# Remote-operated fetch robot

## Purpose
- Our field crews build their own equipment. They need a robot that enters a room ahead of them, finds a small object and brings it out.
- It is a multi-deck wheeled robot with a folding six-axis arm, a three-finger hand and an all-round camera.
- The operator works by wireless link, picks the object in the picture and lets the robot approach it.

## Targets
- Payload: 0.3 kg, uneven objects up to 80 mm across.
- Reach: the floor, a shelf 600 mm high, and 350 mm past the base's front edge at a height of 300 mm.
- Speed: at least 0.35 m/s.
- Work on one charge: 30 minutes.
- View: the whole surroundings in one picture, and a close view of the grasp.
- Parked, it fits a van bay 600 mm square and 700 mm high.
- Mass: at most 16 kg.

## Safety
- It must not tip with the loaded arm stretched ahead, even when starting or stopping.
- A bystander can stop wheels and arm at one touch. The computer stays on, and releasing the stop starts nothing.
- After a stop the arm must not drop freely.

## Must fit
- Our standard computer: Mini-ITX, 170 mm square, 12 V, 25 W.
- 24 V supply; our charger has a 5.5 × 2.1 mm plug.
- Dry, level indoor floors.

## Making and upkeep
- One robot a year, from our own small machine shop.
- No moulds or dies may be made for it. One fitter assembles it.
- Crews change a failed drive with hand tools.
- Cost: middle range. Bought units are welcome where they save shop hours.

## Design

## What the stretched arm asks

The 350 mm reach past the base sets the arm's length. I take 162 mm from shoulder to elbow, 122 mm to the wrist and 181 mm to the grip point: 465 mm. Level and loaded, this is the worst case for the joints and for tipping.

| Axis | Payload alone | With the arm's own weight (estimate) | Servo, rated |
|---|---|---|---|
| Shoulder | 0.3 × 9.81 × 0.465 = 1.4 N m | 3.5 N m | 4.3 N m |
| Arm roll, elbow | 0.3 × 9.81 × 0.303 = 0.9 N m | 1.8 N m | 2.1 N m |
| Forearm roll, wrist | 0.3 × 9.81 × 0.181 = 0.5 N m | 0.9 N m | 1.8 N m |
| Yaw | no weight to lift | 0.2 kg m² × 4 rad/s² = 0.8 N m | 2.1 N m |

I rate each servo at no more than a third of its stall torque. Five arm servos are one type, so crews carry one spare for them; the shoulder has a larger one.

## Layout choices

| Choice | Taken | Alternative, and why it loses |
|---|---|---|
| Body | Three decks, 364 to 408 mm across | On a single deck the camera's bowl needs a mast 363 mm tall, which shakes the picture, and computer, batteries and power board share one floor, with little room for plugs and hands |
| Supports | Two driven wheels 92 mm ahead of centre, two castors behind | Wheels at the centre: the loaded robot's mass centre lies about 48 mm ahead of them, so it tips |
| Wheel drive | Motor above the deck, belt down to the axle | In line: motor with encoder 126 mm + axle housing 71 mm = 197 mm, but the wheel's middle is only 153 mm from the centre line |
| Joints | Servos between pairs of plates | Gearmotors with bevel gears need a gear housing, shimming and a separate position sensor at each joint |
| All-round view | Fixed camera under a convex mirror | A panning camera never shows all sides in one picture |

The batteries stand low at the very back. I estimate the loaded robot's mass centre at 44 mm behind the axle and 192 mm high. The castors then lift at 9.81 × 44 / 192 = 2.2 m/s². The controller takes 0.5 s to reach or leave 0.42 m/s, which is 0.84 m/s². A rubber buffer 22 mm above the floor, under the arm's column, catches the robot if this fails.

## Wheels that spare the gearheads

At 100 rpm an 80 mm wheel runs at 0.42 m/s. A 22 W motor with a 43:1 gearhead and a 32:48 belt gives 1.2 N m at each wheel, or 2 × 1.2 / 0.04 = 60 N of push. The ramp needs 14.3 kg × 0.84 m/s² = 12 N, plus rolling drag.

The axle runs in two 6801 bearings 66 mm apart, so the robot's weight doesn't reach the gearhead; only the belt's pull does. With half the robot's weight on one wheel, 70 N × 35 mm on the flatted 10 mm stub gives about 30 MPa. An idler in a slot tightens the belt.

## Six joints with no overhung horn

- **Yaw.** The servo lies in the column and drives the turntable through a beam coupling. Two bearings 18 mm apart take the tilt: 7 N m, the shoulder's peak, over 18 mm is 390 N each, and a 6801 bears about 900 N at rest. The coupling bears 8 N m against a yaw peak of 3.5.
- **Shoulder, elbow, wrist.** The next link's two plates are screwed to the servo's horn and to the idler disc on its back. These supports are 50 mm apart at the shoulder and 42 mm at the others.
- **Rolls.** A crossed roller bearing, 20 × 31 × 5 mm, carries the tilt. It bears 14 N m at rest, twice the shoulder's peak.

Horns and hubs centre the next piece on a 6 mm pilot, and a 3 mm dowel sets its angle. Each roll plate has two dowels 38 mm apart on each side. One enters a round hole and the other a slot along the line between them, because two close holes would bind on ordinary drilling errors.

## A hand for uneven things

Two fingers on one shaft face a thumb. One servo turns a 26-tooth pinion, a sector of a 48-tooth gear on the fingers and one of a 40-tooth gear on the thumb. The thumb therefore turns 1.2 times as far, and the grip is 2.1 N m / (2.2 × 65 mm) = 15 N against a 3 N object.

Each tip yields 10° against a spring, so all three digits can bear on an uneven object. The 14 mm thumb passes through the 17 mm gap between the fingers, with 0.7 mm on its tighter side. Fully open, the pads stand about 120 mm apart at the grip point.

## One robot, no moulds or dies

| Pieces | Material | Process, and what it asks of the shape |
|---|---|---|
| Decks, towers, column | 6061-T6 plate, 3 to 6 mm | Laser cut; M3 threads in the 6 mm edges replace brackets and welds |
| Arm and hand plates | 6061-T6 sheet, 2 mm | Laser cut; pilot and horn dowel reamed in one set-up |
| Saddles, roll plates, fingers | 6061-T6 | Milled; open channels that a cutter can reach |
| Housings, wheel hubs, rims | 6061-T6 | Turned; bearing seats open to the ends |
| Axles; finger and thumb shafts; yaw shaft | 303; 420; 7075-T6 | Turned or from bright bar |
| Pinion and sectors | 7075-T6 | Laser-cut blanks, hobbed; the fingers' sector is hard anodised because both other gears run on it |
| Brackets, battery straps | 5052-H32, 2 mm | Laser cut and bent; inside radius equals thickness |
| Camera bowl; bell and mirror; tube | Acetal; 6061-T6; acrylic | Turned; tube sawn |
| Tyres; pads | TPU; NBR | Turned; laser cut |

Raw laser-cut edges cut hands that lift the robot or reach inside. The shop therefore breaks the edges of all laser-cut plates, brackets and straps by 0.2 mm on both faces, openings included, and does the bent pieces while they are still flat. Only the holes for clinched standoffs and nuts stay sharp, because these need that metal to hold. The break is a shop note; the model draws the edges square.

Servos, gearmotors, belts, castors, converters, computer and cameras are bought.

## Power, leads and the stop

Two 12 V, 3.4 Ah lead batteries in series give 24 V. Converters supply 14.8 V to the servos and 12 V to computer, cameras and radio. One servo bus runs from joint to joint with a slack loop at each, in place of separate leads to seven servos. Inside the robot, the units take different plugs for 24 V, 14.8 V, 12 V, the servo bus, the cameras and each data link.

The stop button on the top deck drops relays that cut wheels and arm. Only a separate start button sets them again. The stop also shorts the servos' supply, so their motors brake the sinking arm.

## Building and taking apart

1. Castors and complete drive towers go onto the lower deck, then axles, wheels and column.
2. Batteries and power board follow, then the middle deck with its boards.
3. The shelf ties towers and column together and takes the yaw bearing.
4. Arm and hand are built on the bench, one link at a time. Each link's second plate goes on last.
5. The top deck goes on complete with its camera.

A hinge servo comes out once the next link's plates are off its horn and idler. A roll servo's screws lie under the next hinge servo, so that one comes out first.

## Against the brief

| Target | Verdict |
|---|---|
| 0.3 kg payload | Met on rated torque; the arm's own weight is an estimate |
| 80 mm uneven objects | Opening met, about 120 mm; grip to be tested |
| 350 mm past the base | Met: 168 + 465 − 220 = 413 mm |
| Floor and 600 mm shelf | Met: straight down from a level upper arm passes floor level by 13 mm; lifted 70° it reaches 727 mm |
| 0.35 m/s | Met, 0.42 m/s |
| 30 minutes | To be tested: 82 Wh × 0.6 / 60 W is about 49 minutes |
| All-round and close view | Met in layout; sharpness to be tested |
| Van bay | Met: about 520 × 460 × 618 mm, with leads |
| 16 kg | Met at an estimated 14 kg |
| No tipping | To be tested; it depends on the controller's ramp |
| Stop | Provided by the relay circuit; to be tested |
| Arm must not drop | To be tested; it sinks, as no joint has a brake |
| Computer, 24 V, charger | Met: Mini-ITX holes, 48 W at 12 V against about 30 W; two 12 V batteries; 5.5 × 2.1 mm jack |
| Wireless link, approach to a picked object | Radio and computer are in; the approach software isn't, and must be written and tested |
| Dry, level floors | Met; the joints have no seals against water |
| One a year, no moulds or dies | Met: made pieces are cut, bent, wound or machined |
| Drives changed with hand tools | All are held by screws; room for a key at the wheel motors and yaw servo isn't shown, and must be tried on the built robot |
| One fitter | To be shown by a trial build; the heaviest single piece is a 1.35 kg battery |
| Middle cost | Not costed; bought units and shop hours must be priced |

Weak spots still open, to be settled before release:

- The controller must stop the shoulder alone from lifting the parked arm into the top deck.
- It must hold the elbow to 133° while the arm is rolled by 25 to 50°.
- Long pushing against an obstacle in hot air brings the motor bridges near their temperature limit. Their heat must be worked out, and the controller must end a push in time.
- Some cables lack a clip, and must get one.

design.py (build123d, millimetres) builds the pieces and their assembly, and ends with product, the parts list, where each made piece names the folder of its shop programs. Its other words: bodies: what moves as one, the first standing still; joins: how the copies of a body hold; joints: a tree, each at 0 in the pose drawn; stops: copies that meet at the end of a range; couples: gears, screws, belts and cables; rolls: how it runs on the floor; springs: their two ends; cables: drawn only; order: each copy with the way it comes from, and how far; show: about six seconds of the product at work; along: threaded on before the wire is fixed; yearly: how many are made in a year; spec: the ratings, loads, sizes and flows of such a product; drives: what moves each axis; tools: tool points with their payload. Part 1 of 4:

FILE: design.py
"""A three-deck mobile robot with a six-axis folding arm, a three-finger hand and an all-round camera."""

import math
from collections import defaultdict, namedtuple

from build123d import *


# ---------------------------------------------------------------- sizes
SIDES = (-1, 1)
PITCH = {2.5: 0.45, 3: 0.5, 4: 0.7, 8: 1.25}  # ISO 261, coarse
CLEAR = {2.5: 2.9, 3: 3.4, 4: 4.5, 5: 5.5, 10: 11}  # ISO 273, medium
LEAD_IN = 0.4
SEAT_TIGHT, ROLL_BOND = 0.01, 0.02  # bearing seats, M7; those of the roll bearings, G7 with room for retaining compound
SLIP = 0.03  # off a shaft that slides into a hub, or into a bearing with retaining compound
CLINCH_HOLE = 4.2  # self-clinching M3 standoffs and nuts
DOWEL_D, DOWEL_TIGHT, DOWEL_SLIDE, DOWEL_REACH = 3, 2.98, 3.02, 4  # ISO 2338 pins: their reamed holes, and how far they reach in
DOWEL_SLOT_L, DOWEL_SLOT_W = 4, 3.05  # for the second dowel of a roll plate, along the line between the two


def both(*points):
    """The points, and their mirror images across the centre line."""
    return [(side * x, y) for x, y in points for side in SIDES]


def corners(dx, dy, about=(0, 0)):
    return [(about[0] + i * dx / 2, about[1] + j * dy / 2) for i in SIDES for j in SIDES]


def polar(r, angle, about=(0, 0)):
    return about[0] + r * math.cos(math.radians(angle)), about[1] + r * math.sin(math.radians(angle))


def ring(d, count, start=0):
    return [polar(d / 2, start + k * 360 / count) for k in range(count)]


# Decks: heights are those of their top faces. The robot faces -y.
DECK_T = 3
LOWER_Z, MIDDLE_Z, SHELF_Z, TOP_Z = 93, 207, 231, 412
LOWER_D, MIDDLE_D, TOP_D = 400, 408, 364
SHELF_BACK, SHELF_HALF, MIDDLE_FRONT, MIDDLE_EAR = -70, 168, -72, -97
POST_D, POST_THREAD = 10, (4, 10)
LOWER_POSTS = both((178, -74), (160, 108), (104, 162))
UPPER_POSTS = both((143, -60), (132, 106), (78, 146))
TOP_HOLE_D, TOP_HOLE_PCD = 46, 174
NOTCH_X, NOTCH_Y, NOTCH_W = -55, -86, 76

# Drive towers
WALL = 6
TOWER_IN, TOWER_OUT, TOWER_FRONT, TOWER_BACK = 39, 99, -142, -79
TOWER_FOOT, TOWER_TOP = 45, SHELF_Z - DECK_T
TOWER_BAR, TOWER_RAIL, TOWER_BRACE = 150, 218, 62  # heights of the screws that join the plates
TOWER_EDGE_X, TOWER_SIDE_Y, TOWER_SIDE_FEET = (54, 87), -110, (-131, -89.5)
EDGE_TAP, WINDOW_R, WINDOW_RIM = 8, 7, 9
UPPER_WINDOW, LOWER_WINDOW_TOP = (156, 208), 144

# Wheel drive
WHEEL_D, WHEEL_W, TREAD_R, WHEEL_X, AXLE_Y = 80, 24, 11, 153, -92
AXLE_Z = WHEEL_D / 2
MOTOR_Y, MOTOR_Z, MOTOR_D, MOTOR_L, MOTOR_SHAFT = -112, 112, 26, 88, 6
MOTOR_PILOT, MOTOR_HOLES = 13, ring(20, 4, 45)  # face of a 26 mm planetary gearhead
BELT_PITCH, BELT_W, BELT_X, MOTOR_TEETH, AXLE_TEETH = 3, 9, 32, 32, 48  # HTD 3M, close to the gearhead's bearing
PULLEY_SCREW_X, PULLEY_HUB, BELT_BACK = 22.5, 22, 1.3
IDLER_AT, IDLER_SLOT, IDLER_D, IDLER_CORE, IDLER_SPACER = (-115.6, 73), (-129, -112), 16, 12, 1  # it tightens the belt
BEARING_BORE, BEARING_OD, BEARING_W = 12, 21, 5  # 6801
SPACER_D, SPACER_BORE, SPACER_L, STUB_D, FLAT = 14.5, 10.2, 4, 10, 0.5
HOUSING_D, HOUSING_FROM, HOUSING_TO, HOUSING_PILOT = 40, 42, 113, 28
HOUSING_GROOVE = (34, 104, 108)
HOUSING_FLANGE, HOUSING_FLANGE_T, HOUSING_CORNER = 44, 5, 5  # square
HOUSING_HOLES = corners(HOUSING_FLANGE - 2 * HOUSING_CORNER, HOUSING_FLANGE - 2 * HOUSING_CORNER)
AXLE_FROM, AXLE_TO, HUB_FROM, HUB_SCREW_X = 19, 150, 117, 121
HUB_D, HUB_PILOT, HUB_BOSS, RIM_D, RIM_W, RIM_WEB, TYRE_GAP = 36, 16, (22, 125), 54, 21, 8, 0.1
RIM_SCREWS, RIM_HOLES = ring(26, 3), ring(38, 6, 30)
CASTORS, CASTOR_D, CASTOR_TRAIL = both((136, 92)), 65, 24

# Servos of the arm: the axis is z, the tail points to -x
Servo = namedtuple("Servo", "nose tail width height horn_z")
SERVO_NOSE, SERVO_TAIL, SERVO_W, SERVO_H, HORN_Z = 12, 39, 32, 34, 21
SMALL = Servo(SERVO_NOSE, SERVO_TAIL, SERVO_W, SERVO_H, HORN_Z)
LARGE = Servo(13.5, 45, 33.5, 44, 25)
HORN_D, HORN_BORE, HORN_PCD, SERVO_SEAM = 21, 6, 14, 9
HORN_HOLES, HORN_DOWEL = ring(HORN_PCD, 4), polar(HORN_PCD / 2, 45)
PILOT_D, PILOT_L, PILOT_DEPTH = HORN_BORE - 0.02, 2, 2.5  # every horn, hub and turntable centres the next piece on such a boss
SERVO_FACE_RISE, SERVO_FACE_Y = 10, 11  # the holes in its two faces, from the tail and from the middle
SERVO_SIDE_X, SERVO_SIDE_Z, SERVO_TAP, HORN_TAP = (-2, -26), (-12, 12), 7, 5.6

# Plugs: each use has a kind that fits no other socket. A nose or grip of one size is round
Plug = namedtuple("Plug", "nose depth grip length grams colour name")
PLUG_GRIP = 0.04
PLUGS = {
    "Plug": Plug((10, 5), 4, (10, 5), 3, 0.4, "white", "keyed 4-pin servo bus plug, 8 A a pin"),
    "Inlet plug": Plug((6.9, 3.9), 7, (6.9, 3.9), 7, 0.6, "black", "Micro-Fit 2-pin plug for 24 V, 8 A"),
    "Outlet plug": Plug((13.5, 6.3), 7, (15.5, 8.1), 9, 3.5, "#e8c21c", "XT60 plug for 14.8 V, 30 A"),
    "Barrel plug": Plug((5.5,), 9.5, (9,), 16, 3, "black", "barrel plug 5.5 x 2.5 for 12 V, 5 A"),
    "Serial plug": Plug((16.3, 7.9), 6, (31, 15), 30, 14, "black", "D-sub 9 plug with hood"),
    "USB plug": Plug((12, 4.5), 8.7, (16, 8), 20, 5, "white", "USB-A plug"),
    "Network plug": Plug((11.7, 8), 14, (11.7, 8), 14, 2, "black", "RJ45 plug with boot"),
    "Camera plug": Plug((5.5, 3.2), 4, (5.5, 3.2), 3, 0.2, "white", "keyed 3-pin camera plug for 12 V, ground and video, 1 A"),
    "Video plug": Plug((9.5,), 7, (12,), 18, 5, "black", "mini-DIN 4-pin plug for two video signals")}

# Column and yaw bearing
COLUMN_Y, COLUMN_FRONT, COLUMN_BACK = -168, -198, -142
FOOT_W, FOOT_FRONT, FOOT_BACK = 70, -202, -132
FOOT_SCREWS = both((31.5, -190), (31.5, -165), (31.5, -140))
COLUMN_SCREWS = corners(2 * HORN_Z + WALL, 40, (0, COLUMN_Y))
COLUMN_BAR_H, YAW_SERVO_Z = 15, 149.5
BLOCK_Y, BLOCK_W, BLOCK_L, BLOCK_H, BLOCK_SINK, BLOCK_SINK_D = -174, 48, 52, 28, 7, 8
BLOCK_SCREWS = corners(35, 39)
BUFFER_D, BUFFER_H, BUFFER_THREAD, BUFFER_STUD = 35, 40, 8, 23
FLANGE_D, FLANGE_T, YAW_HUB_D, YAW_HUB_L = 88, 6, 30, 17
TABLE_D, TABLE_T, TABLE_Z, TABLE_DOWEL = 48, 4.5, SHELF_Z + FLANGE_T + 5, (16, 0)
YAW_THREAD_PITCH, YAW_STUB_D, YAW_STUB_IN = 0.75, 8, 9
ADAPTER_T, ADAPTER_L = 4, 15
COUPLING_D, COUPLING_Z, COUPLING_L, COUPLING_HUB = 19.1, 176.5, 28, 8  # 3/4 inch beam coupling
KEY_W, KEY_L, KEY_DEPTH, CLAMP_SLIT, CLAMP_Y, CLAMP_SEAT = 2, 6, 1.2, 0.8, 6.6, 3  # DIN 6885 keys and the clamps of its hubs

# Links: x runs along each, z along its hinge
SHEET, SHIM_T = 2, HORN_Z - SERVO_W / 2
SADDLE_H, SADDLE_FLOOR, SADDLE_CHEEK, SADDLE_PLAY, SADDLE_SLOT = 18, 3.5, 2.5, 0.1, (12, 3, 8.5)  # the slot's length, width and height
SADDLE_BOSS, SADDLE_SINK_D, SADDLE_SINK, SADDLE_SCREWS = 2.5, 5.2, 2.5, corners(17, 23)
SHOULDER_Z = TABLE_Z + SADDLE_FLOOR + LARGE.tail
UPPER_ARM, FOREARM, ELBOW_OFFSET = 162, 122, 10
ROLL_BORE, ROLL_OD, ROLL_W = 20, 31, 5  # crossed roller bearing
ROLL_FLANGE_D, ROLL_FLANGE, ROLL_LIP_D, ROLL_LIP, ROLL_BOSS_D = 23, 1, 27.5, 1.5, 36
ROLL_WALL, ROLL_CHEEK, ROLL_PLAY, ROLL_TAIL = 3, 8, 0.2, 35
ROLL_HUB_L = ROLL_FLANGE + ROLL_W
ROLL_DRILL_D, ROLL_DRILL_DEPTH = 5.8, 3.2  # the hub's pilot seat is drilled deeper than it is reamed
ROLL_HOLES_X, ROLL_DOWELS, ROLL_SCREWS = -7.5, (-8, 30), (3, 19)  # in the fork plates, from the roll servo's horn
UPPER_HORN, FORE_HORN = (link - SERVO_TAIL - SADDLE_FLOOR - SADDLE_BOSS - ROLL_HUB_L for link in (UPPER_ARM, FOREARM))
FORK_LOW, FORK_HIGH, FORK_HUB_R, FORK_END = -13, 40, 15, 5.5

# Hand: x runs along it, z along the wrist's axis, the thumb lies toward +y
PIVOT_X, PIVOT_Y = 116, 22
HAND_POSTS, HAND_POST_D, HAND_POST_THREAD = [(103, -31), (103, 31)], 6, (2.5, 6)
MODULE, BACKLASH, PINION_TEETH, FINGER_TEETH, THUMB_TEETH = 1, 0.08, 26, 48, 40
SECTOR_T, SECTOR_Z, SECTOR_HUB_R, PINION_T = 6, 13.9, 8, 5
FINGER_SPAN, THUMB_SPAN = (-7, 9), (-3, 6)  # first and last tooth of each sector
LUG_R, LUG_SPAN, FINGERS_OVER = 17.5, 30, 8  # a lug on the fingers' sector meets a post so far past the parked pose
GRIP_X = PIVOT_X - math.sqrt((MODULE * (PINION_TEETH + FINGER_TEETH) / 2) ** 2 - PIVOT_Y**2)
GRIP_HORN, GRIP_HOLES, GRIP_DOWELS = 34.5, corners(36, 20, (-12, 0)), [(-30, 0), (6, 0)]
SHAFT_D, SHAFT_PLAY, BUSH_D, BUSH_TIGHT, BUSH_L, BUSH_FLANGE = 6, 0.07, 8, 0.04, 3, 1
PIN_D, PIN_L, SECTOR_PIN_AT = 2.5, 14, 7  # ISO 8748 coiled pins through hubs and shafts
CLIP_Z, CLIP_GROOVE, CLIP_T = HORN_Z + SHEET + BUSH_FLANGE + 0.1, 5, 0.7  # DIN 6799 clip
SHAFT_GROOVE = (CLIP_GROOVE, CLIP_Z, CLIP_Z + CLIP_T + 0.05)
ROOT_L, TIP_L, FINGER_T, FINGER_W, FINGER_HUB_R, KNUCKLE = 44, 48, 9, 12, 7.5, 18
TIP_W, PAD_T = 14, 3
TONGUE_L, TONGUE_W, TONGUE_PLAY, TONGUE_ROOT, CLEVIS_BACK = 4.5, 6, 0.2, 5, 3.5  # from the knuckle's pin
KNUCKLE_OFFSET, KNUCKLE_HOLE, KNUCKLE_GIVE = 1.5, 3.05, 10  # the pin lies toward the pad, the spring as far toward the back
SPRING_D, SPRING_WIRE, SPRING_COILS, SPRING_FREE, SPRING_L, SPRING_FROM, SPRING_POCKET = 4, 0.8, 8, 14, 12, 3, 4.2
FLUTE_X, FLUTE_L, FLUTE_W, FLUTE_DEPTH = 32, 24, 5, 3
ROOT_PAD, TIP_PAD = (12, 37), 5.5
FINGER_LEVELS, THUMB_LEVEL = (0.8, -30.2), -13.9  # the thumb just passes between the fingers
EYE_X, EYE_SCREWS, CAMERA_TAP = 114, (-6, 6), 7  # the hand's camera

# The parked pose, in degrees
YAW, SHOULDER, ARM_ROLL, ELBOW, FOREARM_ROLL, WRIST, FINGERS, THUMB = -5, 14, 23, 134, -40, 80, 40, 30

# All-round camera
MAST_Y, MAST_W, MAST_H, MAST_SCREWS = -65, 16, 44, [(-4, -4), (4, 4)]
BOWL_H, BOWL_FLOOR, BOWL_BORE, BELL_H, BELL_LAND, BELL_THROAT = 36, 5, 78, 54, 13, (25, 20)
BELL_DRUM, BELL_NECK = (33.5, 31), (30, 39)  # radius and height of both ends of its shoulder
BELL_SCREWS, CAMERA_SCREWS = ring(91, 3, 175), both((14, 0))
BOWL_PORT, BOWL_TRIM = (8, 0, 26), (4, 212, 21)  # size, angle and height of the cable's port and of the hole to the camera's trimmer
TUBE_D, TUBE_WALL, TUBE_L, TUBE_SEAT, TUBE_GAP = 56, 3, 70, 6, 0.6

# Electrics
BATTERIES, BATTERY_W, BATTERY_L, BATTERY_H = both((56, 106)), 67, 134, 61  # 12 V 3.4 Ah lead block, at the very back to balance the arm
BATTERY_PLAY = 1.6  # its case is true to 1
STRAP_T, STRAP_W, STRAP_FOOT, STRAP_SCREW, FOAM_T, FOAM_SQUEEZED = 2, 30, 20, 47, 6, 4.1
STOP_W, STOP_L, STOP_T, STOP_HOLES = 36, 10, 8, both((12, 0))
BATTERY_STOPS = [(x, y + end * (BATTERY_L + STOP_L + BATTERY_PLAY) / 2) for x, y in BATTERIES for end in SIDES]
BOARD_T, BOARD_HOLE, STANDOFF_L = 1.6, 3.2, 12
POWER_AT, POWER_W, POWER_L = (0, -20), 120, 90
POWER_HOLES = corners(POWER_W - 10, POWER_L - 10)
POWER_PLUGS = {
    "battery": (36, 33), "main switch": (-8, 30), "charger": (51, 24), "buttons": (50, 6), "switches": (2, -27),
    "cameras": (50, -9), "computer": (44, -24), "wheels": (26, -37), "arm supply": (-50, 6), "servos": (-51, -15)}
DRIVE_W, DRIVE_H, DRIVE_Z = 96, 86, 66
DRIVE_PLUGS = {
    "right motor": (-26, -33), "supply": (0, -33), "left motor": (26, -33), "right encoder": (-28, 33), "left encoder": (-9, 33),
    "bus": (10, 33), "computer": (27, 33), "run": (41, -20)}
DRIVE_HOLES = corners(DRIVE_W - 10, DRIVE_H - 10)
BRACKET_AT, BRACKET_H, BRACKET_FOOT, BRACKET_SCREW, BRACKET_SCREWS = (-117, 26), 111, 22, 15, (-36, 36)
RACK_AT, RACK_W, RACK_H, RACK_SCREWS, RACK_HOLES = (-120, 78), 34, 147, (-10, 10), (42, 96)
COMPUTER_AT, COMPUTER_W, COMPUTER_HOLE, PILLAR_L, PILLAR_STUD = (0, 54), 170, 4, 10, 4  # its ports face forward
COMPUTER_HOLES = [(COMPUTER_W / 2 - x, y - COMPUTER_W / 2) for x, y in ((6.35, 10.16), (163.83, 33.02), (6.35, 165.1), (163.83, 165.1))]  # Mini-ITX
ARM_SUPPLY_AT, ARM_SUPPLY_HOLES = (-125, 16), corners(48, 76)
TOGGLE_R, TOGGLE_ANGLES, TOGGLE_BUSH = 184, (154, 163, 172, 187, 194), 12
STOP_AT, START_AT, STOP_BUSH = (75, 110), (0, 178), 16  # the stop on the top deck, free to be struck from any side; the start on the middle one
JACK_AT, JACK_BUSH = (0, 184), 8
GROMMETS, GROMMET_HOLE = both((118, -42), (104, 128)), 22
RADIO_AT, RADIO_HOLES, RADIO_RISE = (46, -97), corners(48, 72, (0, 14)), 15
CAMERA_SUPPLY_AT, CAPTURE_AT = (48, -142), (-126, 15)
TERMINALS, UNIT_SCREW, UNIT_TAP = [(122, -104), (134, -18)], 14, 9
TIES, TIE_LOOP = [(0, 321, -60), (0, 360, -60), (1, 362, -50)], 13  # upper post, height, and the way to the bundle
CLIPS = [(*polar(150, angle), angle) for angle in (66, 100, 165)]  # the clips that lead the camera's cable round the top deck
LOWER_CLIPS = [(-160, 9, 90), (11, 128, 180)]  # those of the charge lead, under the lower deck
EYE_CLIP = (0, -32, -90)  # that of the hand camera's lead, under the top deck


# ---------------------------------------------------------------- features that many pieces share
UP, DOWN, FRONT, BACK, LEFT, RIGHT = (0, 0, 1), (0, 0, -1), (0, -1, 0), (0, 1, 0), (-1, 0, 0), (1, 0, 0)
ON_BASE, UNDER = (Align.CENTER, Align.CENTER, Align.MIN), (Align.CENTER, Align.CENTER, Align.MAX)


def on(point, normal=UP, x=None):
    """A place on a face, with z out of that face."""
    return Location(Plane(origin=point, z_dir=normal, x_dir=x))


def spots(points, z, normal=UP):
    return [on((x, y, z), normal) for x, y in points]


def across(r, angle, z):
    """A place on a round face about z."""
    return on((*polar(r, angle), z), (*polar(1, angle), 0))


def moved(points, by):
    return [(x + by[0], y + by[1]) for x, y in points]


def shape(points, r=0):
    """A polygon with round corners."""
    with BuildSketch() as sketch:
        Polygon(*points, align=None)
        if r:
            fillet(sketch.vertices(), r)
    return sketch.sketch if sketch.face().normal_at().Z > 0 else Sketch([-sketch.face()])


def panel(x0, x1, y0, y1, r):
    return shape([(x0, y0), (x1, y0), (x1, y1), (x0, y1)], r)


def half_section(*points, lead_in=LEAD_IN):
    """Half the section of a round piece through (diameter, z) corners, with a lead-in on each square outside corner."""
    path = [Vector(d / 2, z) for d, z in points]
    turning = sum(a.cross(b).Z for a, b in zip(path, path[1:] + path[:1]))
    broken = []
    for before, corner, after in zip(path[-1:] + path[:-1], path, path[1:] + path[:1]):
        a, b = before - corner, after - corner
        square = corner.X > 0 and abs(a.dot(b)) < 1e-6 and b.cross(a).Z * turning > 0
        if lead_in and square and min(a.length, b.length) > 2.2 * lead_in:
            broken += [corner + a.normalized() * lead_in, corner + b.normalized() * lead_in]
        else:
            broken.append(corner)
    return Plane.XZ * shape([(p.X, p.Y) for p in broken])


def round_body(*points, lead_in=0):
    with BuildPart() as body:
        revolve(half_section(*points, lead_in=lead_in), Axis.Z)
    return body.part


def tapped(size, depth):
    """A blind tapped hole: the thread, three more pitches of tap drill, and the drill's point."""
    core, floor = size - PITCH[size], -depth - 3 * PITCH[size]
    return round_body((0, 0), (size, 0), (size, -depth), (core, -depth), (core, floor), (0, floor - 0.3 * core))


def drilled(d, depth):
    return round_body((0, 0), (d, 0), (d, -depth), (0, -depth))


def blind(d, depth):
    """A hole that ends in the drill's point."""
    return round_body((0, 0), (d, 0), (d, -depth), (0, -depth - 0.3 * d))


def countersunk(size, depth):
    """The hole of an ISO 10642 screw."""
    head = 2.24 * size + 0.1
    return round_body((0, 0), (head, 0), (CLEAR[size], (CLEAR[size] - head) / 2), (CLEAR[size], -depth), (0, -depth))


def holes(tool, places):
    """Sinks the tool into the part in hand at each place."""
    add([place * tool for place in places], mode=Mode.SUBTRACT)


def circles(d, points):
    """Cuts round holes in the sketch in hand."""
    with Locations(*points):
        Circle(d / 2, mode=Mode.SUBTRACT)


def blend(sketch, radius, where):
    """Rounds those corners of the sketch in hand for which where(x, y) holds."""
    fillet([v for v in sketch.vertices() if where(v.X, v.Y)], radius)


def bent_section(path, t):
    """Sheet of thickness t along a centre line in XZ, bent square with an inner radius of t."""
    with BuildSketch() as sketch:
        with BuildLine():
            FilletPolyline(*path, radius=1.5 * t)
        trace(line_width=t)
    return Plane.XZ * sketch.sketch.clean()


def gear_outline(teeth):
    """Involute teeth of 20 degrees, one of them on +x."""
    pitch_r = MODULE * teeth / 2
    base, root, tip = pitch_r * math.cos(math.radians(20)), pitch_r - 1.25 * MODULE, pitch_r + MODULE
    involute = lambda r: math.degrees(math.sqrt((r / base) ** 2 - 1) - math.acos(base / r))
    half = lambda r: 90 / teeth - math.degrees(BACKLASH / 2 / pitch_r) + involute(pitch_r) - involute(max(r, base))
    flank = (root, pitch_r - 0.2 * MODULE, tip)
    with BuildSketch() as sketch:
        with BuildLine():
            for k in range(teeth):
                at = k * 360 / teeth
                ThreePointArc(*(polar(r, at - half(r)) for r in flank))
                Line(polar(tip, at - half(tip)), polar(tip, at + half(tip)))
                ThreePointArc(*(polar(r, at + half(r)) for r in flank[::-1]))
                Line(polar(root, at + half(root)), polar(root, at + 360 / teeth - half(root)))
        make_face()
    return sketch.sketch


def groove(d, low, high):
    return round_body((d, low), (2 * d, low), (2 * d, high), (d, high))


def flat(d, z, length):
    """What is milled off a shaft, toward +x, for a set screw."""
    with BuildPart() as cut:
        with Locations((d / 2 - FLAT, 0, z)):
            Box(d, d, length, align=(Align.MIN, Align.CENTER, Align.CENTER))
    return cut.part


def key(z):
    """A round-ended key as it lies in a stub of the yaw drive, toward +x."""
    with BuildPart() as bar:
        with BuildSketch(Plane.YZ.offset(YAW_STUB_D / 2 - KEY_DEPTH)):
            with Locations((0, z)):
                SlotOverall(KEY_L, KEY_W, rotation=90)
        extrude(amount=KEY_W)
    return bar.part


# ---------------------------------------------------------------- decks and posts
TOWER_TOP_SCREWS = both(*((x, y) for x in TOWER_EDGE_X for y in (TOWER_FRONT + WALL / 2, TOWER_BACK - WALL / 2)), (TOWER_OUT - WALL / 2, TOWER_SIDE_Y))
TOWER_FOOT_SCREWS = both(*((x, TOWER_BACK - WALL / 2) for x in TOWER_EDGE_X), *((TOWER_OUT - WALL / 2, y) for y in TOWER_SIDE_FEET))
STRAP_SCREWS = [(x + side * STRAP_SCREW, y) for x, y in BATTERIES for side in SIDES]
BRACKET_FEET = moved([(BRACKET_SCREW, y) for y in BRACKET_SCREWS], BRACKET_AT) + moved([(x, BRACKET_SCREW) for x in RACK_SCREWS], RACK_AT)
UNITS_ON_TOP = [(x + side * UNIT_SCREW, y) for x, y in (CAMERA_SUPPLY_AT, *TERMINALS) for side in SIDES]
STOP_SCREWS = [screw for stop in BATTERY_STOPS for screw in moved(STOP_HOLES, stop)]
CAPTURE_SCREWS = moved([(0, -UNIT_SCREW), (0, UNIT_SCREW)], CAPTURE_AT)


def make_lower_deck():
    """Carries everything; the drive towers and their belts pass through it."""
    slot_in, slot_front, slot_back = TOWER_IN - 1, TOWER_FRONT - 1, TOWER_FRONT + WALL + 1
    belt_in, belt_front, belt_back, plate_out = 14, -130, -66, TOWER_IN + WALL + 4
    opening = [(belt_in, belt_front), (slot_in, belt_front), (slot_in, slot_front), (TOWER_OUT + 1, slot_front), (TOWER_OUT + 1, slot_back),
        (plate_out, slot_back), (plate_out, belt_back), (belt_in, belt_back)]
    with BuildPart() as deck:
        with BuildSketch():
            Circle(LOWER_D / 2)
            with Locations(Pos(0, COLUMN_Y + 4) * Rot(0, 0, 90)):
                Circle(56)
        extrude(amount=-DECK_T)
        fillet([edge for edge in deck.edges().filter_by(Axis.Z) if edge.center().Y < COLUMN_Y], 40)
        with BuildSketch():
            for side in SIDES:
                add(shape([(side * x, y) for x, y in opening], 2))
        extrude(amount=-DECK_T, mode=Mode.SUBTRACT)
        for d, points in (
                (CLEAR[10], CASTORS), (CLEAR[4], LOWER_POSTS + moved(BLOCK_SCREWS, (0, BLOCK_Y))),
                (CLEAR[3], TOWER_FOOT_SCREWS + STOP_SCREWS + STRAP_SCREWS + moved(ARM_SUPPLY_HOLES, ARM_SUPPLY_AT)),
                (3, FOOT_SCREWS + [clip[:2] for clip in LOWER_CLIPS]), (CLINCH_HOLE, moved(POWER_HOLES, POWER_AT)), (JACK_BUSH + 0.3, [JACK_AT])):
            holes(drilled(d, DECK_T), spots(points, 0))
    return deck.part


def make_middle_deck():
    """Carries the switches, the boards and the upper posts; it stops behind the towers."""
    with BuildPart() as deck:
        with BuildSketch() as plan:
            Circle(MIDDLE_D / 2)
            right = [(148, MIDDLE_FRONT), (165, MIDDLE_EAR), (MIDDLE_D, MIDDLE_EAR), (MIDDLE_D, -MIDDLE_D)]
            add(shape(right + [(-x, y) for x, y in right[::-1]]), mode=Mode.SUBTRACT)
            blend(plan, 6, lambda x, y: y < MIDDLE_FRONT + 1)
            circles(CLEAR[4], LOWER_POSTS + UPPER_POSTS)
            circles(TOGGLE_BUSH + 0.3, [polar(TOGGLE_R, angle) for angle in TOGGLE_ANGLES])
            circles(STOP_BUSH + 0.3, [START_AT])
            circles(GROMMET_HOLE, GROMMETS)
            circles(3, BRACKET_FEET + moved(COMPUTER_HOLES, COMPUTER_AT))  # M3
        extrude(amount=-DECK_T)
    return deck.part


def make_front_shelf():
    """Ties the two towers and the column together, and carries the yaw bearing."""
    with BuildPart() as shelf:
        with BuildSketch() as plan:
            Circle(LOWER_D / 2)
            with Locations(Pos(0, COLUMN_Y) * Rot(0, 0, 90)):
                Circle(FLANGE_D / 2 + 1)
            add(panel(-SHELF_HALF, SHELF_HALF, -LOWER_D, SHELF_BACK, 0), mode=Mode.INTERSECT)
            blend(plan, 40, lambda x, y: y < COLUMN_Y - 10)
            blend(plan, 6, lambda x, y: abs(x) > SHELF_HALF - 1)
            circles(YAW_HUB_D + 0.4, [(0, COLUMN_Y)])
            circles(CLEAR[3], COLUMN_SCREWS)
        extrude(amount=-DECK_T)
        holes(countersunk(3, DECK_T), spots(TOWER_TOP_SCREWS, 0))
    return shelf.part


def make_top_deck():
    """Lightened by round holes, and notched where the parked wrist lies."""
    with BuildPart() as deck:
        with BuildSketch() as plan:
            Circle(TOP_D / 2)
            with Locations((NOTCH_X, NOTCH_Y - TOP_D / 2)):
                SlotCenterToCenter(TOP_D, NOTCH_W, rotation=90, mode=Mode.SUBTRACT)
            blend(plan, 12, lambda x, y: y < NOTCH_Y - 20)
            circles(TOP_HOLE_D, [(0, 0)] + [(x, y) for x, y in ring(TOP_HOLE_PCD, 6) if math.dist((x, y), (NOTCH_X, NOTCH_Y)) > NOTCH_W / 2])
            circles(CLEAR[4], UPPER_POSTS)
            circles(CLEAR[3], moved(MAST_SCREWS, (0, MAST_Y)) + moved(RADIO_HOLES, RADIO_AT) + UNITS_ON_TOP + CAPTURE_SCREWS)
            circles(STOP_BUSH + 0.3, [STOP_AT])
            circles(3, [clip[:2] for clip in (*CLIPS, EYE_CLIP)])  # M3
        extrude(amount=-DECK_T)
    return deck.part


def post(d, length, size, depth):
    with BuildPart() as bar:
        revolve(half_section((0, 0), (d, 0), (d, length), (0, length)), Axis.Z)
        holes(tapped(size, depth), [on((0, 0, 0), DOWN), on((0, 0, length))])
    return bar.part


def make_lower_post():
    return post(POST_D, MIDDLE_Z - DECK_T - LOWER_Z, *POST_THREAD)


def make_upper_post():
    return post(POST_D, TOP_Z - DECK_T - MIDDLE_Z, *POST_THREAD)


# ---------------------------------------------------------------- drive towers: each plate lies about its middle plane, and serves both sides
TOWER_JOINTS = [(x, z) for x in (TOWER_IN + WALL / 2, TOWER_OUT - WALL / 2) for z in (TOWER_BAR, TOWER_RAIL)]
TOWER_BRACE_JOINT = (TOWER_IN + WALL / 2, TOWER_BRACE)
TOWER_INNER = (TOWER_FRONT + WALL, TOWER_BACK - WALL)
SIDE_WINDOW = (TOWER_INNER[0] + WINDOW_RIM, TOWER_INNER[1] - WINDOW_RIM)


def tower_face(foot, windows, joints, feet):
    with BuildPart() as plate:
        with BuildSketch():
            add(panel(TOWER_IN, TOWER_OUT, foot, TOWER_TOP, 0))
            for low, high in windows:
                add(panel(TOWER_IN + WINDOW_RIM, TOWER_OUT - WINDOW_RIM, low, high, WINDOW_R), mode=Mode.SUBTRACT)
            circles(CLEAR[3], joints)
        extrude(amount=WALL / 2, both=True)
        holes(tapped(3, EDGE_TAP), [on((x, TOWER_TOP, 0), BACK) for x in TOWER_EDGE_X] + [on((x, foot, 0), FRONT) for x in feet])
    return plate.part


def make_tower_front():
    return tower_face(TOWER_FOOT, [(55, 82), (97, LOWER_WINDOW_TOP), UPPER_WINDOW], TOWER_JOINTS + [TOWER_BRACE_JOINT], ())


def make_tower_back():
    return tower_face(LOWER_Z, [(108, LOWER_WINDOW_TOP), UPPER_WINDOW], TOWER_JOINTS, TOWER_EDGE_X)


def tower_edge_taps():
    return [on((y, z, 0), (side, 0, 0)) for y, side in zip(TOWER_INNER, SIDES) for z in (TOWER_BAR, TOWER_RAIL)]


def make_tower_side():
    """The motor passes through its lower window."""
    with BuildPart() as plate:
        with BuildSketch():
            add(panel(*TOWER_INNER, LOWER_Z, TOWER_TOP, 0))
            add(panel(*SIDE_WINDOW, 97.5, LOWER_WINDOW_TOP, WINDOW_R), mode=Mode.SUBTRACT)
            add(panel(*SIDE_WINDOW, *UPPER_WINDOW, WINDOW_R), mode=Mode.SUBTRACT)
        extrude(amount=WALL / 2, both=True)
        holes(tapped(3, EDGE_TAP), tower_edge_taps() + [on((TOWER_SIDE_Y, TOWER_TOP, 0), BACK)] + [on((y, LOWER_Z, 0), FRONT) for y in TOWER_SIDE_FEET])
    return plate.part


def make_motor_plate():
    """Holds the gearmotor above the deck and the axle housing below it; the belt's idler is set along the slot between them."""
    front, back = TOWER_INNER
    lobe = HOUSING_FLANGE / 2
    with BuildPart() as plate:
        with BuildSketch() as side:
            Polygon((front, TOWER_TOP), (front, TOWER_FOOT), (AXLE_Y - lobe, AXLE_Z - lobe), (AXLE_Y + lobe, AXLE_Z - lobe), (AXLE_Y + lobe, 62), (back, 84),
                (back, TOWER_TOP), align=None)
            blend(side, HOUSING_CORNER, lambda y, z: z < AXLE_Z)
            blend(side, 8, lambda y, z: 60 < z < LOWER_Z)
            add(panel(*SIDE_WINDOW, *UPPER_WINDOW, WINDOW_R), mode=Mode.SUBTRACT)
            circles(MOTOR_PILOT + 0.3, [(MOTOR_Y, MOTOR_Z)])
            circles(HOUSING_PILOT + 0.3, [(AXLE_Y, AXLE_Z)])
            circles(CLEAR[3], moved(MOTOR_HOLES, (MOTOR_Y, MOTOR_Z)))
            circles(3, moved(HOUSING_HOLES, (AXLE_Y, AXLE_Z)))  # M3
            with Locations((sum(IDLER_SLOT) / 2, IDLER_AT[1])):
                SlotCenterToCenter(IDLER_SLOT[1] - IDLER_SLOT[0], CLEAR[5], mode=Mode.SUBTRACT)
        extrude(amount=WALL / 2, both=True)
        holes(tapped(3, EDGE_TAP), tower_edge_taps() + [on((front, TOWER_BRACE, 0), (-1, 0, 0))])
    return plate.part


# ---------------------------------------------------------------- axle and wheel: z is the distance from the robot's centre line
PLATE_FACE = TOWER_IN + WALL
RIM_FACE = WHEEL_X - RIM_WEB / 2 + 2
BEARING_SEAT, BEARING_SHOULDER, ROLL_SEAT = BEARING_OD - SEAT_TIGHT, BEARING_OD - 3, ROLL_OD + ROLL_BOND
HOUSING_BLANK, HOUSING_SEAT = 59, PLATE_FACE + HOUSING_FLANGE_T


def make_axle_housing(cut=True):
    """Screwed to the motor plate from outside, through its square flange; without cut, as it leaves the lathe."""
    inner, outer = HOUSING_FROM + BEARING_W, HOUSING_TO - BEARING_W
    with BuildPart() as housing:
        revolve(half_section(
            (BEARING_SEAT, HOUSING_FROM), (HOUSING_PILOT, HOUSING_FROM), (HOUSING_PILOT, PLATE_FACE), (HOUSING_BLANK, PLATE_FACE), (HOUSING_BLANK, HOUSING_SEAT),
            (HOUSING_D, HOUSING_SEAT), (HOUSING_D, HOUSING_TO), (BEARING_SEAT, HOUSING_TO), (BEARING_SEAT, outer), (BEARING_SHOULDER, outer),
            (BEARING_SHOULDER, inner), (BEARING_SEAT, inner)), Axis.Z)
        add(groove(*HOUSING_GROOVE), mode=Mode.SUBTRACT)
        if cut:
            with BuildSketch():
                RectangleRounded(HOUSING_FLANGE, HOUSING_FLANGE, HOUSING_CORNER)
                circles(CLEAR[3], HOUSING_HOLES)
            extrude(amount=HOUSING_TO, mode=Mode.INTERSECT)
    return housing.part


AXLE_FLATS = [(STUB_D, PULLEY_SCREW_X + 1.5, 8), (STUB_D, HUB_SCREW_X + 1, 8)]


def make_axle():
    """The collar bears on the outer bearing; the pulley and a spacer hold the inner one."""
    stub, seat, journal = STUB_D - SLIP, BEARING_BORE - SLIP, HOUSING_FROM + 0.5
    with BuildPart() as axle:
        revolve(half_section(
            (0, AXLE_FROM), (stub, AXLE_FROM), (stub, journal), (seat, journal), (seat, HOUSING_TO),
            (SPACER_D, HOUSING_TO), (SPACER_D, HUB_FROM), (stub, HUB_FROM), (stub, AXLE_TO), (0, AXLE_TO)), Axis.Z)
        for seat in AXLE_FLATS:
            add(flat(*seat), mode=Mode.SUBTRACT)
    return axle.part


def make_bearing_spacer():
    """Touches only the inner ring of a 6801."""
    with BuildPart() as spacer:
        revolve(half_section((SPACER_BORE, 0), (SPACER_D, 0), (SPACER_D, SPACER_L), (SPACER_BORE, SPACER_L), lead_in=0.3), Axis.Z)
    return spacer.part


def make_wheel_hub():
    (boss_d, boss_to), pilot = HUB_BOSS, HUB_PILOT - 0.05
    with BuildPart() as hub:
        revolve(half_section(
            (STUB_D, HUB_FROM), (boss_d, HUB_FROM), (boss_d, boss_to), (HUB_D, boss_to), (HUB_D, RIM_FACE),
            (pilot, RIM_FACE), (pilot, RIM_FACE + 4), (STUB_D, RIM_FACE + 4)), Axis.Z)
        holes(tapped(3, 10), spots(RIM_SCREWS, RIM_FACE))
        holes(drilled(4, boss_d / 2), [on((boss_d / 2, 0, HUB_SCREW_X), (1, 0, 0))])  # M4
    return hub.part


def make_wheel_rim():
    inner, outer, dish, web = WHEEL_X - RIM_W / 2, WHEEL_X + RIM_W / 2, RIM_D - 5, RIM_FACE + RIM_WEB
    with BuildPart() as rim:
        revolve(half_section(
            (HUB_PILOT, RIM_FACE), (dish, RIM_FACE), (dish, inner), (RIM_D, inner), (RIM_D, outer), (dish, outer), (dish, web), (HUB_PILOT, web)), Axis.Z)
        holes(drilled(CLEAR[3], RIM_WEB), spots(RIM_SCREWS, web))
        holes(drilled(9, RIM_WEB), spots(RIM_HOLES, web))
    return rim.part


def make_tyre():
    """Amber urethane, with the section of an 80 mm skate wheel."""
    bore, shoulder, half = (RIM_D + TYRE_GAP) / 2, WHEEL_D / 2 - TREAD_R, WHEEL_W / 2
    with BuildPart() as tyre:
        with BuildSketch(Plane.XZ):
            with BuildLine():
                RadiusArc((shoulder, -half), (WHEEL_D / 2, TREAD_R - half), -TREAD_R)
                Line((WHEEL_D / 2, TREAD_R - half), (WHEEL_D / 2, half - TREAD_R))
                RadiusArc((WHEEL_D / 2, half - TREAD_R), (shoulder, half), -TREAD_R)
                Polyline((shoulder, half), (bore, RIM_W / 2), (bore, -RIM_W / 2), (shoulder, -half))
            make_face()
        revolve(axis=Axis.Z)
    return tyre.part


# ---------------------------------------------------------------- column and yaw bearing
YAW_SERVO_SCREWS = [(COLUMN_Y + x, YAW_SERVO_Z + z) for x in SERVO_SIDE_X for z in SERVO_SIDE_Z]
COLUMN_BAR_SCREW = (COLUMN_FRONT + WALL / 2, TOWER_TOP - COLUMN_BAR_H / 2)
COLUMN_FOOT_SCREWS = both((HORN_Z + WALL / 2, -180), (HORN_Z + WALL / 2, -146))
YAW_TOP, YAW_BOTTOM = SHELF_Z + FLANGE_T, SHELF_Z - YAW_HUB_L
YAW_THREAD = (COUPLING_Z + COUPLING_L + 0.5, YAW_BOTTOM - 2)
YAW_RELIEF = (STUB_D - 1.2, YAW_THREAD[1], YAW_BOTTOM + 0.5)


def make_column_foot():
    with BuildPart() as foot:
        with BuildSketch():
            add(panel(-FOOT_W / 2, FOOT_W / 2, FOOT_FRONT, FOOT_BACK, 4))
            circles(CLEAR[3], FOOT_SCREWS)
            circles(4, moved(BLOCK_SCREWS, (0, BLOCK_Y)))  # M4
        extrude(amount=WALL)
        holes(countersunk(3, WALL), spots(COLUMN_FOOT_SCREWS, 0, DOWN))
    return foot.part


def make_column_side():
    with BuildPart() as plate:
        with BuildSketch():
            add(panel(COLUMN_FRONT, COLUMN_BACK, LOWER_Z + WALL, TOWER_TOP, 0))
            add(panel(COLUMN_FRONT + 8, COLUMN_BACK - 8, 174, 212, 5), mode=Mode.SUBTRACT)
            add(panel(COLUMN_FRONT + 8, COLUMN_BACK - 8, 114, 130, 5), mode=Mode.SUBTRACT)
            circles(CLEAR[2.5], YAW_SERVO_SCREWS)
            circles(CLEAR[3], [COLUMN_BAR_SCREW])
        extrude(amount=WALL / 2, both=True)
        holes(tapped(3, EDGE_TAP), [on((y, TOWER_TOP, 0), BACK) for x, y in COLUMN_SCREWS if x > 0])
        holes(tapped(3, EDGE_TAP), [on((y, LOWER_Z + WALL, 0), FRONT) for x, y in COLUMN_FOOT_SCREWS if x > 0])
    return plate.part


def make_column_bar():
    with BuildPart() as bar:
        Box(2 * HORN_Z, COLUMN_BAR_H, WALL)
        holes(tapped(3, EDGE_TAP), [on((side * HORN_Z, 0, 0), (side, 0, 0)) for side in SIDES])
    return bar.part


def make_yaw_cheek():
    """Fills the gap between the yaw servo and a column side."""
    with BuildPart() as cheek:
        with BuildSketch():
            add(panel(COLUMN_Y - SERVO_TAIL, COLUMN_Y + 6, YAW_SERVO_Z - SERVO_H / 2, YAW_SERVO_Z + SERVO_H / 2, 2))
            circles(CLEAR[2.5], YAW_SERVO_SCREWS)
        extrude(amount=SHIM_T / 2, both=True)
    return cheek.part


def make_buffer_block():
    """Hangs under the column, upside down, with the buffer that stops the robot from tipping forward."""
    with BuildPart() as block:
        with BuildSketch():
            RectangleRounded(BLOCK_W, BLOCK_L, 2)
            circles(CLEAR[4], BLOCK_SCREWS)
        extrude(amount=-BLOCK_H)
        holes(drilled(BLOCK_SINK_D, BLOCK_SINK), spots(BLOCK_SCREWS, 0))
        holes(drilled(BUFFER_THREAD, BLOCK_H), [on((0, 0, 0))])  # M8
    return block.part


def make_yaw_housing():
    upper, lower = YAW_TOP - BEARING_W, YAW_BOTTOM + BEARING_W
    with BuildPart() as housing:
        revolve(half_section(
            (BEARING_SEAT, YAW_BOTTOM), (YAW_HUB_D, YAW_BOTTOM), (YAW_HUB_D, SHELF_Z), (FLANGE_D, SHELF_Z), (FLANGE_D, YAW_TOP - 1.5), (FLANGE_D - 3, YAW_TOP),
            (BEARING_SEAT, YAW_TOP), (BEARING_SEAT, upper), (BEARING_SHOULDER, upper), (BEARING_SHOULDER, lower), (BEARING_SEAT, lower)), Axis.Z)
        holes(countersunk(3, FLANGE_T), spots(moved(COLUMN_SCREWS, (0, -COLUMN_Y)), YAW_TOP))
    return housing.part


YAW_STUB_Z = COUPLING_Z + COUPLING_L - YAW_STUB_IN
YAW_KEY, ADAPTER_KEY = YAW_STUB_Z + YAW_STUB_IN / 2, ADAPTER_L - YAW_STUB_IN / 2


def make_yaw_shaft():
    """The turntable and its shaft in one; a fine nut, set for no play and locked with compound, holds the two bearings."""
    stub, seat, table, journal = YAW_STUB_D - SLIP, BEARING_BORE - SLIP, TABLE_Z - TABLE_T, YAW_RELIEF[2]
    with BuildPart() as shaft:
        revolve(half_section(
            (0, YAW_STUB_Z), (stub, YAW_STUB_Z), (stub, YAW_THREAD[0]), (STUB_D, YAW_THREAD[0]), (STUB_D, journal), (seat, journal), (seat, YAW_TOP),
            (SPACER_D, YAW_TOP), (SPACER_D, table), (TABLE_D, table), (TABLE_D, TABLE_Z), (PILOT_D, TABLE_Z), (PILOT_D, TABLE_Z + PILOT_L),
            (0, TABLE_Z + PILOT_L)), Axis.Z)
        add(groove(*YAW_RELIEF), mode=Mode.SUBTRACT)
        add(key(YAW_KEY), mode=Mode.SUBTRACT)
        holes(drilled(3, TABLE_T), spots(SADDLE_SCREWS, TABLE_Z))  # M3
        holes(drilled(DOWEL_TIGHT, TABLE_T), spots([TABLE_DOWEL], TABLE_Z))
    return shaft.part


PILOT_RECESS = [(0, PILOT_DEPTH), (HORN_BORE, PILOT_DEPTH), (HORN_BORE, 0)]


def make_horn_adapter():
    stub = YAW_STUB_D - SLIP
    with BuildPart() as adapter:
        revolve(half_section(*PILOT_RECESS, (HORN_D, 0), (HORN_D, ADAPTER_T), (stub, ADAPTER_T), (stub, ADAPTER_L), (0, ADAPTER_L)), Axis.Z)
        add(key(ADAPTER_KEY), mode=Mode.SUBTRACT)
        holes(drilled(CLEAR[2.5], ADAPTER_T), spots(HORN_HOLES, ADAPTER_T))
        holes(drilled(DOWEL_TIGHT, ADAPTER_T), spots([HORN_DOWEL], ADAPTER_T))
    return adapter.part


# ---------------------------------------------------------------- arm
def face_holes(servo):
    return [(SERVO_FACE_RISE - servo.tail, side * SERVO_FACE_Y) for side in SIDES]


def saddle_inside(servo):
    return servo.height + SADDLE_PLAY


def cheek_seats(servo):
    out = saddle_inside(servo) / 2 + SADDLE_CHEEK
    return [on((side * out, y, SADDLE_FLOOR + SERVO_FACE_RISE), (side, 0, 0)) for side in SIDES for _, y in face_holes(servo)]


def saddle(servo):
    """The servo's tail stands on the floor, which takes its torque; countersunk screws hold it there without play."""
    inside, (slot_l, slot_w, slot_z) = saddle_inside(servo), SADDLE_SLOT
    with BuildPart() as channel:
        Box(inside + 2 * SADDLE_CHEEK, servo.width, SADDLE_H, align=ON_BASE)
        with Locations((0, 0, SADDLE_FLOOR)):
            Box(inside, servo.width, SADDLE_H, align=ON_BASE, mode=Mode.SUBTRACT)
        chamfer(channel.edges().filter_by(Axis.Y).group_by(Axis.Z)[-1].sort_by(Axis.X)[1:3], LEAD_IN)
        with BuildSketch(Plane.YZ):
            with Locations((0, slot_z)):
                SlotOverall(slot_l, slot_w)
        extrude(amount=inside, both=True, mode=Mode.SUBTRACT)
        holes(countersunk(2.5, SADDLE_CHEEK), cheek_seats(servo))
    return channel.part


def make_saddle():
    """That of elbow and wrist; its boss clamps the roll bearing's inner ring on the hub."""
    with BuildPart() as part:
        add(saddle(SMALL))
        Cylinder(ROLL_FLANGE_D / 2, SADDLE_BOSS, align=UNDER)
        for d, points in ((HORN_BORE, [(0, 0)]), (DOWEL_SLIDE, [HORN_DOWEL]), (CLEAR[2.5], HORN_HOLES)):
            holes(drilled(d, SADDLE_FLOOR + SADDLE_BOSS), spots(points, SADDLE_FLOOR))
        holes(drilled(SADDLE_SINK_D, SADDLE_SINK), spots(HORN_HOLES, SADDLE_FLOOR))
    return part.part


def make_shoulder_saddle():
    with BuildPart() as part:
        add(saddle(LARGE))
        for d, points in ((HORN_BORE, [(0, 0)]), (DOWEL_SLIDE, [TABLE_DOWEL])):
            holes(drilled(d, SADDLE_FLOOR), spots(points, SADDLE_FLOOR))
        holes(countersunk(3, SADDLE_FLOOR), spots(SADDLE_SCREWS, SADDLE_FLOOR))
    return part.part


def roll_plate_holes(horn, offset, places):
    return [(horn + ROLL_HOLES_X, offset + y) for y in places]

def horn_seat():
    """The holes for a horn's pilot, dowel and screws."""
    with BuildSketch() as seat:
        for d, points in ((HORN_BORE, [(0, 0)]), (DOWEL_TIGHT, [HORN_DOWEL]), (CLEAR[2.5], HORN_HOLES)):
            with Locations(*points):
                Circle(d / 2)
    return seat.sketch


def fork_plate(edge, windows, horn, offset):
    """One side of a link: a hub for the horn, and the roll plate's screws and dowels; a hole places the roll plate, and a slot squares it."""
    hole, slot = roll_plate_holes(horn, offset, ROLL_DOWELS)
    with BuildPart() as plate:
        with BuildSketch() as side:
            add(shape(edge, 4))
            Circle(FORK_HUB_R)
            blend(side, 8, lambda x, y: abs(math.hypot(x, y) - FORK_HUB_R) < 0.01 and abs(y) > 0.01)
            for window in windows:
                add(window, mode=Mode.SUBTRACT)
            add(horn_seat(), mode=Mode.SUBTRACT)
            circles(DOWEL_SLIDE, [hole])
            with Locations(slot):
                SlotOverall(DOWEL_SLOT_L, DOWEL_SLOT_W, rotation=90, mode=Mode.SUBTRACT)
            circles(CLEAR[2.5], roll_plate_holes(horn, offset, ROLL_SCREWS))
        extrude(amount=SHEET / 2, both=True)
    return plate.part


def make_upper_arm_plate():
    """It ends at the roll servo's horn, so that the forearm's plates pass it with the elbow bent down."""
    end, middle = UPPER_HORN, UPPER_HORN - HORN_Z
    edge = [(0, -9), (40, FORK_LOW), (end, FORK_LOW), (end, 27), (middle + 14, FORK_HIGH), (48, FORK_HIGH), (24, 22), (0, 11)]
    drop = shape([(19, 5), (30, -6), (66, -7), (70, 33), (50, 33)], 7)
    return fork_plate(edge, [drop, panel(middle - 7, middle + 7, -4, 34, 5)], UPPER_HORN, 0)


def make_forearm_plate():
    end, middle, low, high = FORE_HORN + FORK_END, FORE_HORN - HORN_Z, FORK_LOW + ELBOW_OFFSET, FORK_HIGH + ELBOW_OFFSET
    edge = [(0, -10), (26, low), (end, low), (end, 27), (middle + 14, high), (13, high), (13, 22), (-6, 8)]
    windows = [panel(20, 30, low + 9, high - 7, 4), panel(middle - 7, middle + 7, low + 6, high - 7, 5), panel(FORE_HORN - 2, FORE_HORN + 2, low + 7, 27, 1.9)]
    return fork_plate(edge, windows, FORE_HORN, ELBOW_OFFSET)


def make_horn_washer():
    with BuildPart() as washer:
        with BuildSketch():
            Circle(HORN_D / 2)
            circles(HORN_BORE, [(0, 0)])
            circles(CLEAR[2.5], HORN_HOLES)
        extrude(amount=SHEET)
    return washer.part


ROLL_FACE, ROLL_TOP = SERVO_H / 2 - HORN_Z, ROLL_HUB_L + ROLL_LIP  # the roll plate lies as its servo does, with z = 0 at the horn's face


def cheek_holes(half, places):
    return [on((-y, side * half, ROLL_HOLES_X), (0, side, 0)) for side in SIDES for y in places]


def roll_outline(half):
    with BuildSketch() as plan:
        add(panel(-ROLL_TAIL, -FORK_LOW, -half, half, 0))
        Circle(ROLL_BOSS_D / 2)
        blend(plan, 7, lambda x, y: x > 0 and 1 < abs(y) < ROLL_BOSS_D / 2)
    return plan.sketch


def roll_plate(half):
    """Ties the ends of a link's two plates, and carries the roll bearing, which is bonded in against the lip and takes all of the tilting load.
    The servo is centred by its own horn in the hub; the cheeks keep it from turning, and its two screws are tightened last."""
    cheek = half - (SERVO_W + ROLL_PLAY) / 2
    with BuildPart() as plate:
        extrude(Pos(0, 0, ROLL_FACE - ROLL_CHEEK) * roll_outline(half), ROLL_CHEEK + ROLL_WALL)
        with BuildSketch(Plane.XY.offset(ROLL_FACE + ROLL_WALL)):
            Circle(ROLL_BOSS_D / 2)
        extrude(amount=ROLL_TOP - ROLL_FACE - ROLL_WALL)
        with Locations((0, 0, ROLL_FACE)):
            Box(3 * ROLL_TAIL, SERVO_W + ROLL_PLAY, ROLL_CHEEK, align=UNDER, mode=Mode.SUBTRACT)
        chamfer(plate.edges().filter_by(Axis.X).group_by(Axis.Z)[0].sort_by(Axis.Y)[1:3], LEAD_IN)
        add(round_body((0, ROLL_FACE), (ROLL_SEAT + 2 * LEAD_IN, ROLL_FACE), (ROLL_SEAT, ROLL_FACE + LEAD_IN), (ROLL_SEAT, ROLL_HUB_L), (ROLL_LIP_D, ROLL_HUB_L),
            (ROLL_LIP_D, ROLL_TOP), (0, ROLL_TOP)), mode=Mode.SUBTRACT)
        holes(drilled(CLEAR[2.5], ROLL_WALL), spots(face_holes(SMALL), ROLL_FACE + ROLL_WALL))
        holes(drilled(DOWEL_TIGHT, cheek), cheek_holes(half, ROLL_DOWELS))
        holes(drilled(2.5, cheek), cheek_holes(half, ROLL_SCREWS))  # M2.5
    return plate.part


def make_roll_plate():
    return roll_plate(SMALL.horn_z)


def make_wide_roll_plate():
    return roll_plate(LARGE.horn_z)


def make_roll_hub():
    seat, top = ROLL_BORE - SLIP, ROLL_HUB_L + PILOT_L
    with BuildPart() as hub:
        revolve(half_section(*PILOT_RECESS, (ROLL_FLANGE_D, 0), (ROLL_FLANGE_D, ROLL_FLANGE), (seat, ROLL_FLANGE), (seat, ROLL_HUB_L), (PILOT_D, ROLL_HUB_L),
            (PILOT_D, top), (0, top), lead_in=0.3), Axis.Z)
        holes(drilled(ROLL_DRILL_D, ROLL_DRILL_DEPTH), [on((0, 0, 0), DOWN)])
        holes(drilled(CLEAR[2.5], ROLL_HUB_L), spots(HORN_HOLES, ROLL_HUB_L))
        holes(drilled(DOWEL_TIGHT, ROLL_HUB_L), spots([HORN_DOWEL], ROLL_HUB_L))
    return hub.part


# ---------------------------------------------------------------- hand
PIVOTS = [(PIVOT_X, side * PIVOT_Y) for side in SIDES]
GRIP_SCREWS = moved(GRIP_HOLES, (GRIP_X, 0))
EYE_HOLES = [(EYE_X + x, 0) for x in EYE_SCREWS]


def hand_plate(windows, screws=(), dowels=()):
    half = [(0, 9), (20, 18), (78, 18), (100, 37), (119, 37), (134, 23), (130, 0)]
    with BuildPart() as plate:
        with BuildSketch() as plan:
            add(shape([(x, -y) for x, y in half] + half[-2::-1]))
            blend(plan, 12, lambda x, y: x > 10)
            Circle(13)
            blend(plan, 10, lambda x, y: 1 < x < 13)
            for window in windows:
                add(window, mode=Mode.SUBTRACT)
            add(horn_seat(), mode=Mode.SUBTRACT)
            circles(BUSH_D, PIVOTS)
            circles(CLEAR[2.5], [*HAND_POSTS, *screws])
            if dowels:
                circles(DOWEL_TIGHT, dowels)
        extrude(amount=SHEET / 2, both=True)
    return plate.part


def make_hand_top_plate():
    return hand_plate([panel(24, 77, -12, 12, 4), shape([(91, -9), (116, -17), (116, 17), (91, 9)], 8)])


def make_hand_bottom_plate():
    return hand_plate([panel(22, 48, -12, 12, 4), panel(63, 86, -9, 9, 4)], GRIP_SCREWS + EYE_HOLES, moved(GRIP_DOWELS, (GRIP_X, 0)))


def make_hand_post():
    return post(HAND_POST_D, 2 * HORN_Z, *HAND_POST_THREAD)


def make_bush():
    tight = BUSH_D + BUSH_TIGHT
    with BuildPart() as bush:
        revolve(half_section((SHAFT_D, -BUSH_L), (tight, -BUSH_L), (tight, 0), (BUSH_D + 2, 0), (BUSH_D + 2, BUSH_FLANGE), (SHAFT_D, BUSH_FLANGE), lead_in=0.3),
            Axis.Z)
    return bush.part


# The way of each cross pin in the hand, and its level
SECTOR_PIN = (SECTOR_PIN_AT, SECTOR_Z + SECTOR_T / 2)
FINGER_PINS, THUMB_PINS = [SECTOR_PIN] + [(-FINGERS - 90, z) for z in FINGER_LEVELS], [SECTOR_PIN, (THUMB + 90, THUMB_LEVEL)]


def pivot_shaft(foot, pins):
    d, top = SHAFT_D - SHAFT_PLAY, CLIP_Z + 2
    with BuildPart() as shaft:
        revolve(half_section((0, foot), (d, foot), (d, top), (0, top)), Axis.Z)
        add(groove(*SHAFT_GROOVE), mode=Mode.SUBTRACT)
        holes(drilled(PIN_D, SHAFT_D), [across(SHAFT_D / 2, *pin) for pin in pins])
    return shaft.part


def make_finger_shaft():
    return pivot_shaft(FINGER_LEVELS[1] - FINGER_W / 2, FINGER_PINS)


def make_thumb_shaft():
    return pivot_shaft(-CLIP_Z - 0.4, THUMB_PINS)


# Where each sector's middle tooth and the face of the lug point, in the hand
FINGER_SECTOR_AT, THUMB_SECTOR_AT = 90, -90 + 180 / THUMB_TEETH
TO_POST = Vector(HAND_POSTS[0]) - Vector(PIVOTS[0])
LUG_AT = math.degrees(math.atan2(TO_POST.Y, TO_POST.X) + math.asin(HAND_POST_D / 2 / TO_POST.length)) + FINGERS_OVER


def sector_pin(middle):
    return across(SECTOR_HUB_R, SECTOR_PIN_AT - middle, SECTOR_T / 2)


def sector(teeth, span, middle, cut, lug=None):
    """A gear sector from the gap before its first tooth to the gap after its last; without cut, its blank."""
    start, stop, tip = (span[0] - 0.5) * 360 / teeth, (span[1] + 0.5) * 360 / teeth, MODULE * (teeth + 2) / 2
    with BuildPart() as gear:
        with BuildSketch() as plan:
            add(gear_outline(teeth)) if cut else Circle(tip)
            add(shape([(0, 0), *(polar(2 * tip, angle) for angle in (start, (start + stop) / 2, stop))]), mode=Mode.INTERSECT)
            Circle(SECTOR_HUB_R)
            if lug:
                add(shape([(0, 0), polar(LUG_R, lug - middle), polar(LUG_R, lug - middle + LUG_SPAN)]))
            blend(plan, 3, lambda x, y: abs(math.hypot(x, y) - SECTOR_HUB_R) < 0.01 and abs(y) > 0.01)
            circles(SHAFT_D, [(0, 0)])
        extrude(amount=SECTOR_T)
        holes(drilled(PIN_D, 2 * SECTOR_HUB_R), [sector_pin(middle)])
    return gear.part


def make_finger_sector(cut=True):
    return sector(FINGER_TEETH, FINGER_SPAN, FINGER_SECTOR_AT, cut, LUG_AT)


def make_thumb_sector(cut=True):
    return sector(THUMB_TEETH, THUMB_SPAN, THUMB_SECTOR_AT, cut)


def make_pinion(cut=True):
    with BuildPart() as pinion:
        with BuildSketch():
            add(gear_outline(PINION_TEETH)) if cut else Circle(MODULE * (PINION_TEETH + 2) / 2)
            add(horn_seat(), mode=Mode.SUBTRACT)
        extrude(amount=PINION_T)
    return pinion.part


KNUCKLE_AT = Pos(ROOT_L, 0, 0) * Rot(0, 0, -KNUCKLE)
KNUCKLE_PIN, SPRING_AT = KNUCKLE_AT * Pos(0, -KNUCKLE_OFFSET, 0), KNUCKLE_AT * on((SPRING_FROM, KNUCKLE_OFFSET, 0), RIGHT)
ROOT_PIN = on((0, FINGER_HUB_R, 0), BACK)
ROOT_POCKET_L = TONGUE_L / math.cos(math.radians(KNUCKLE_GIVE)) - 2 * KNUCKLE_OFFSET * math.tan(math.radians(KNUCKLE_GIVE)) - SPRING_FROM
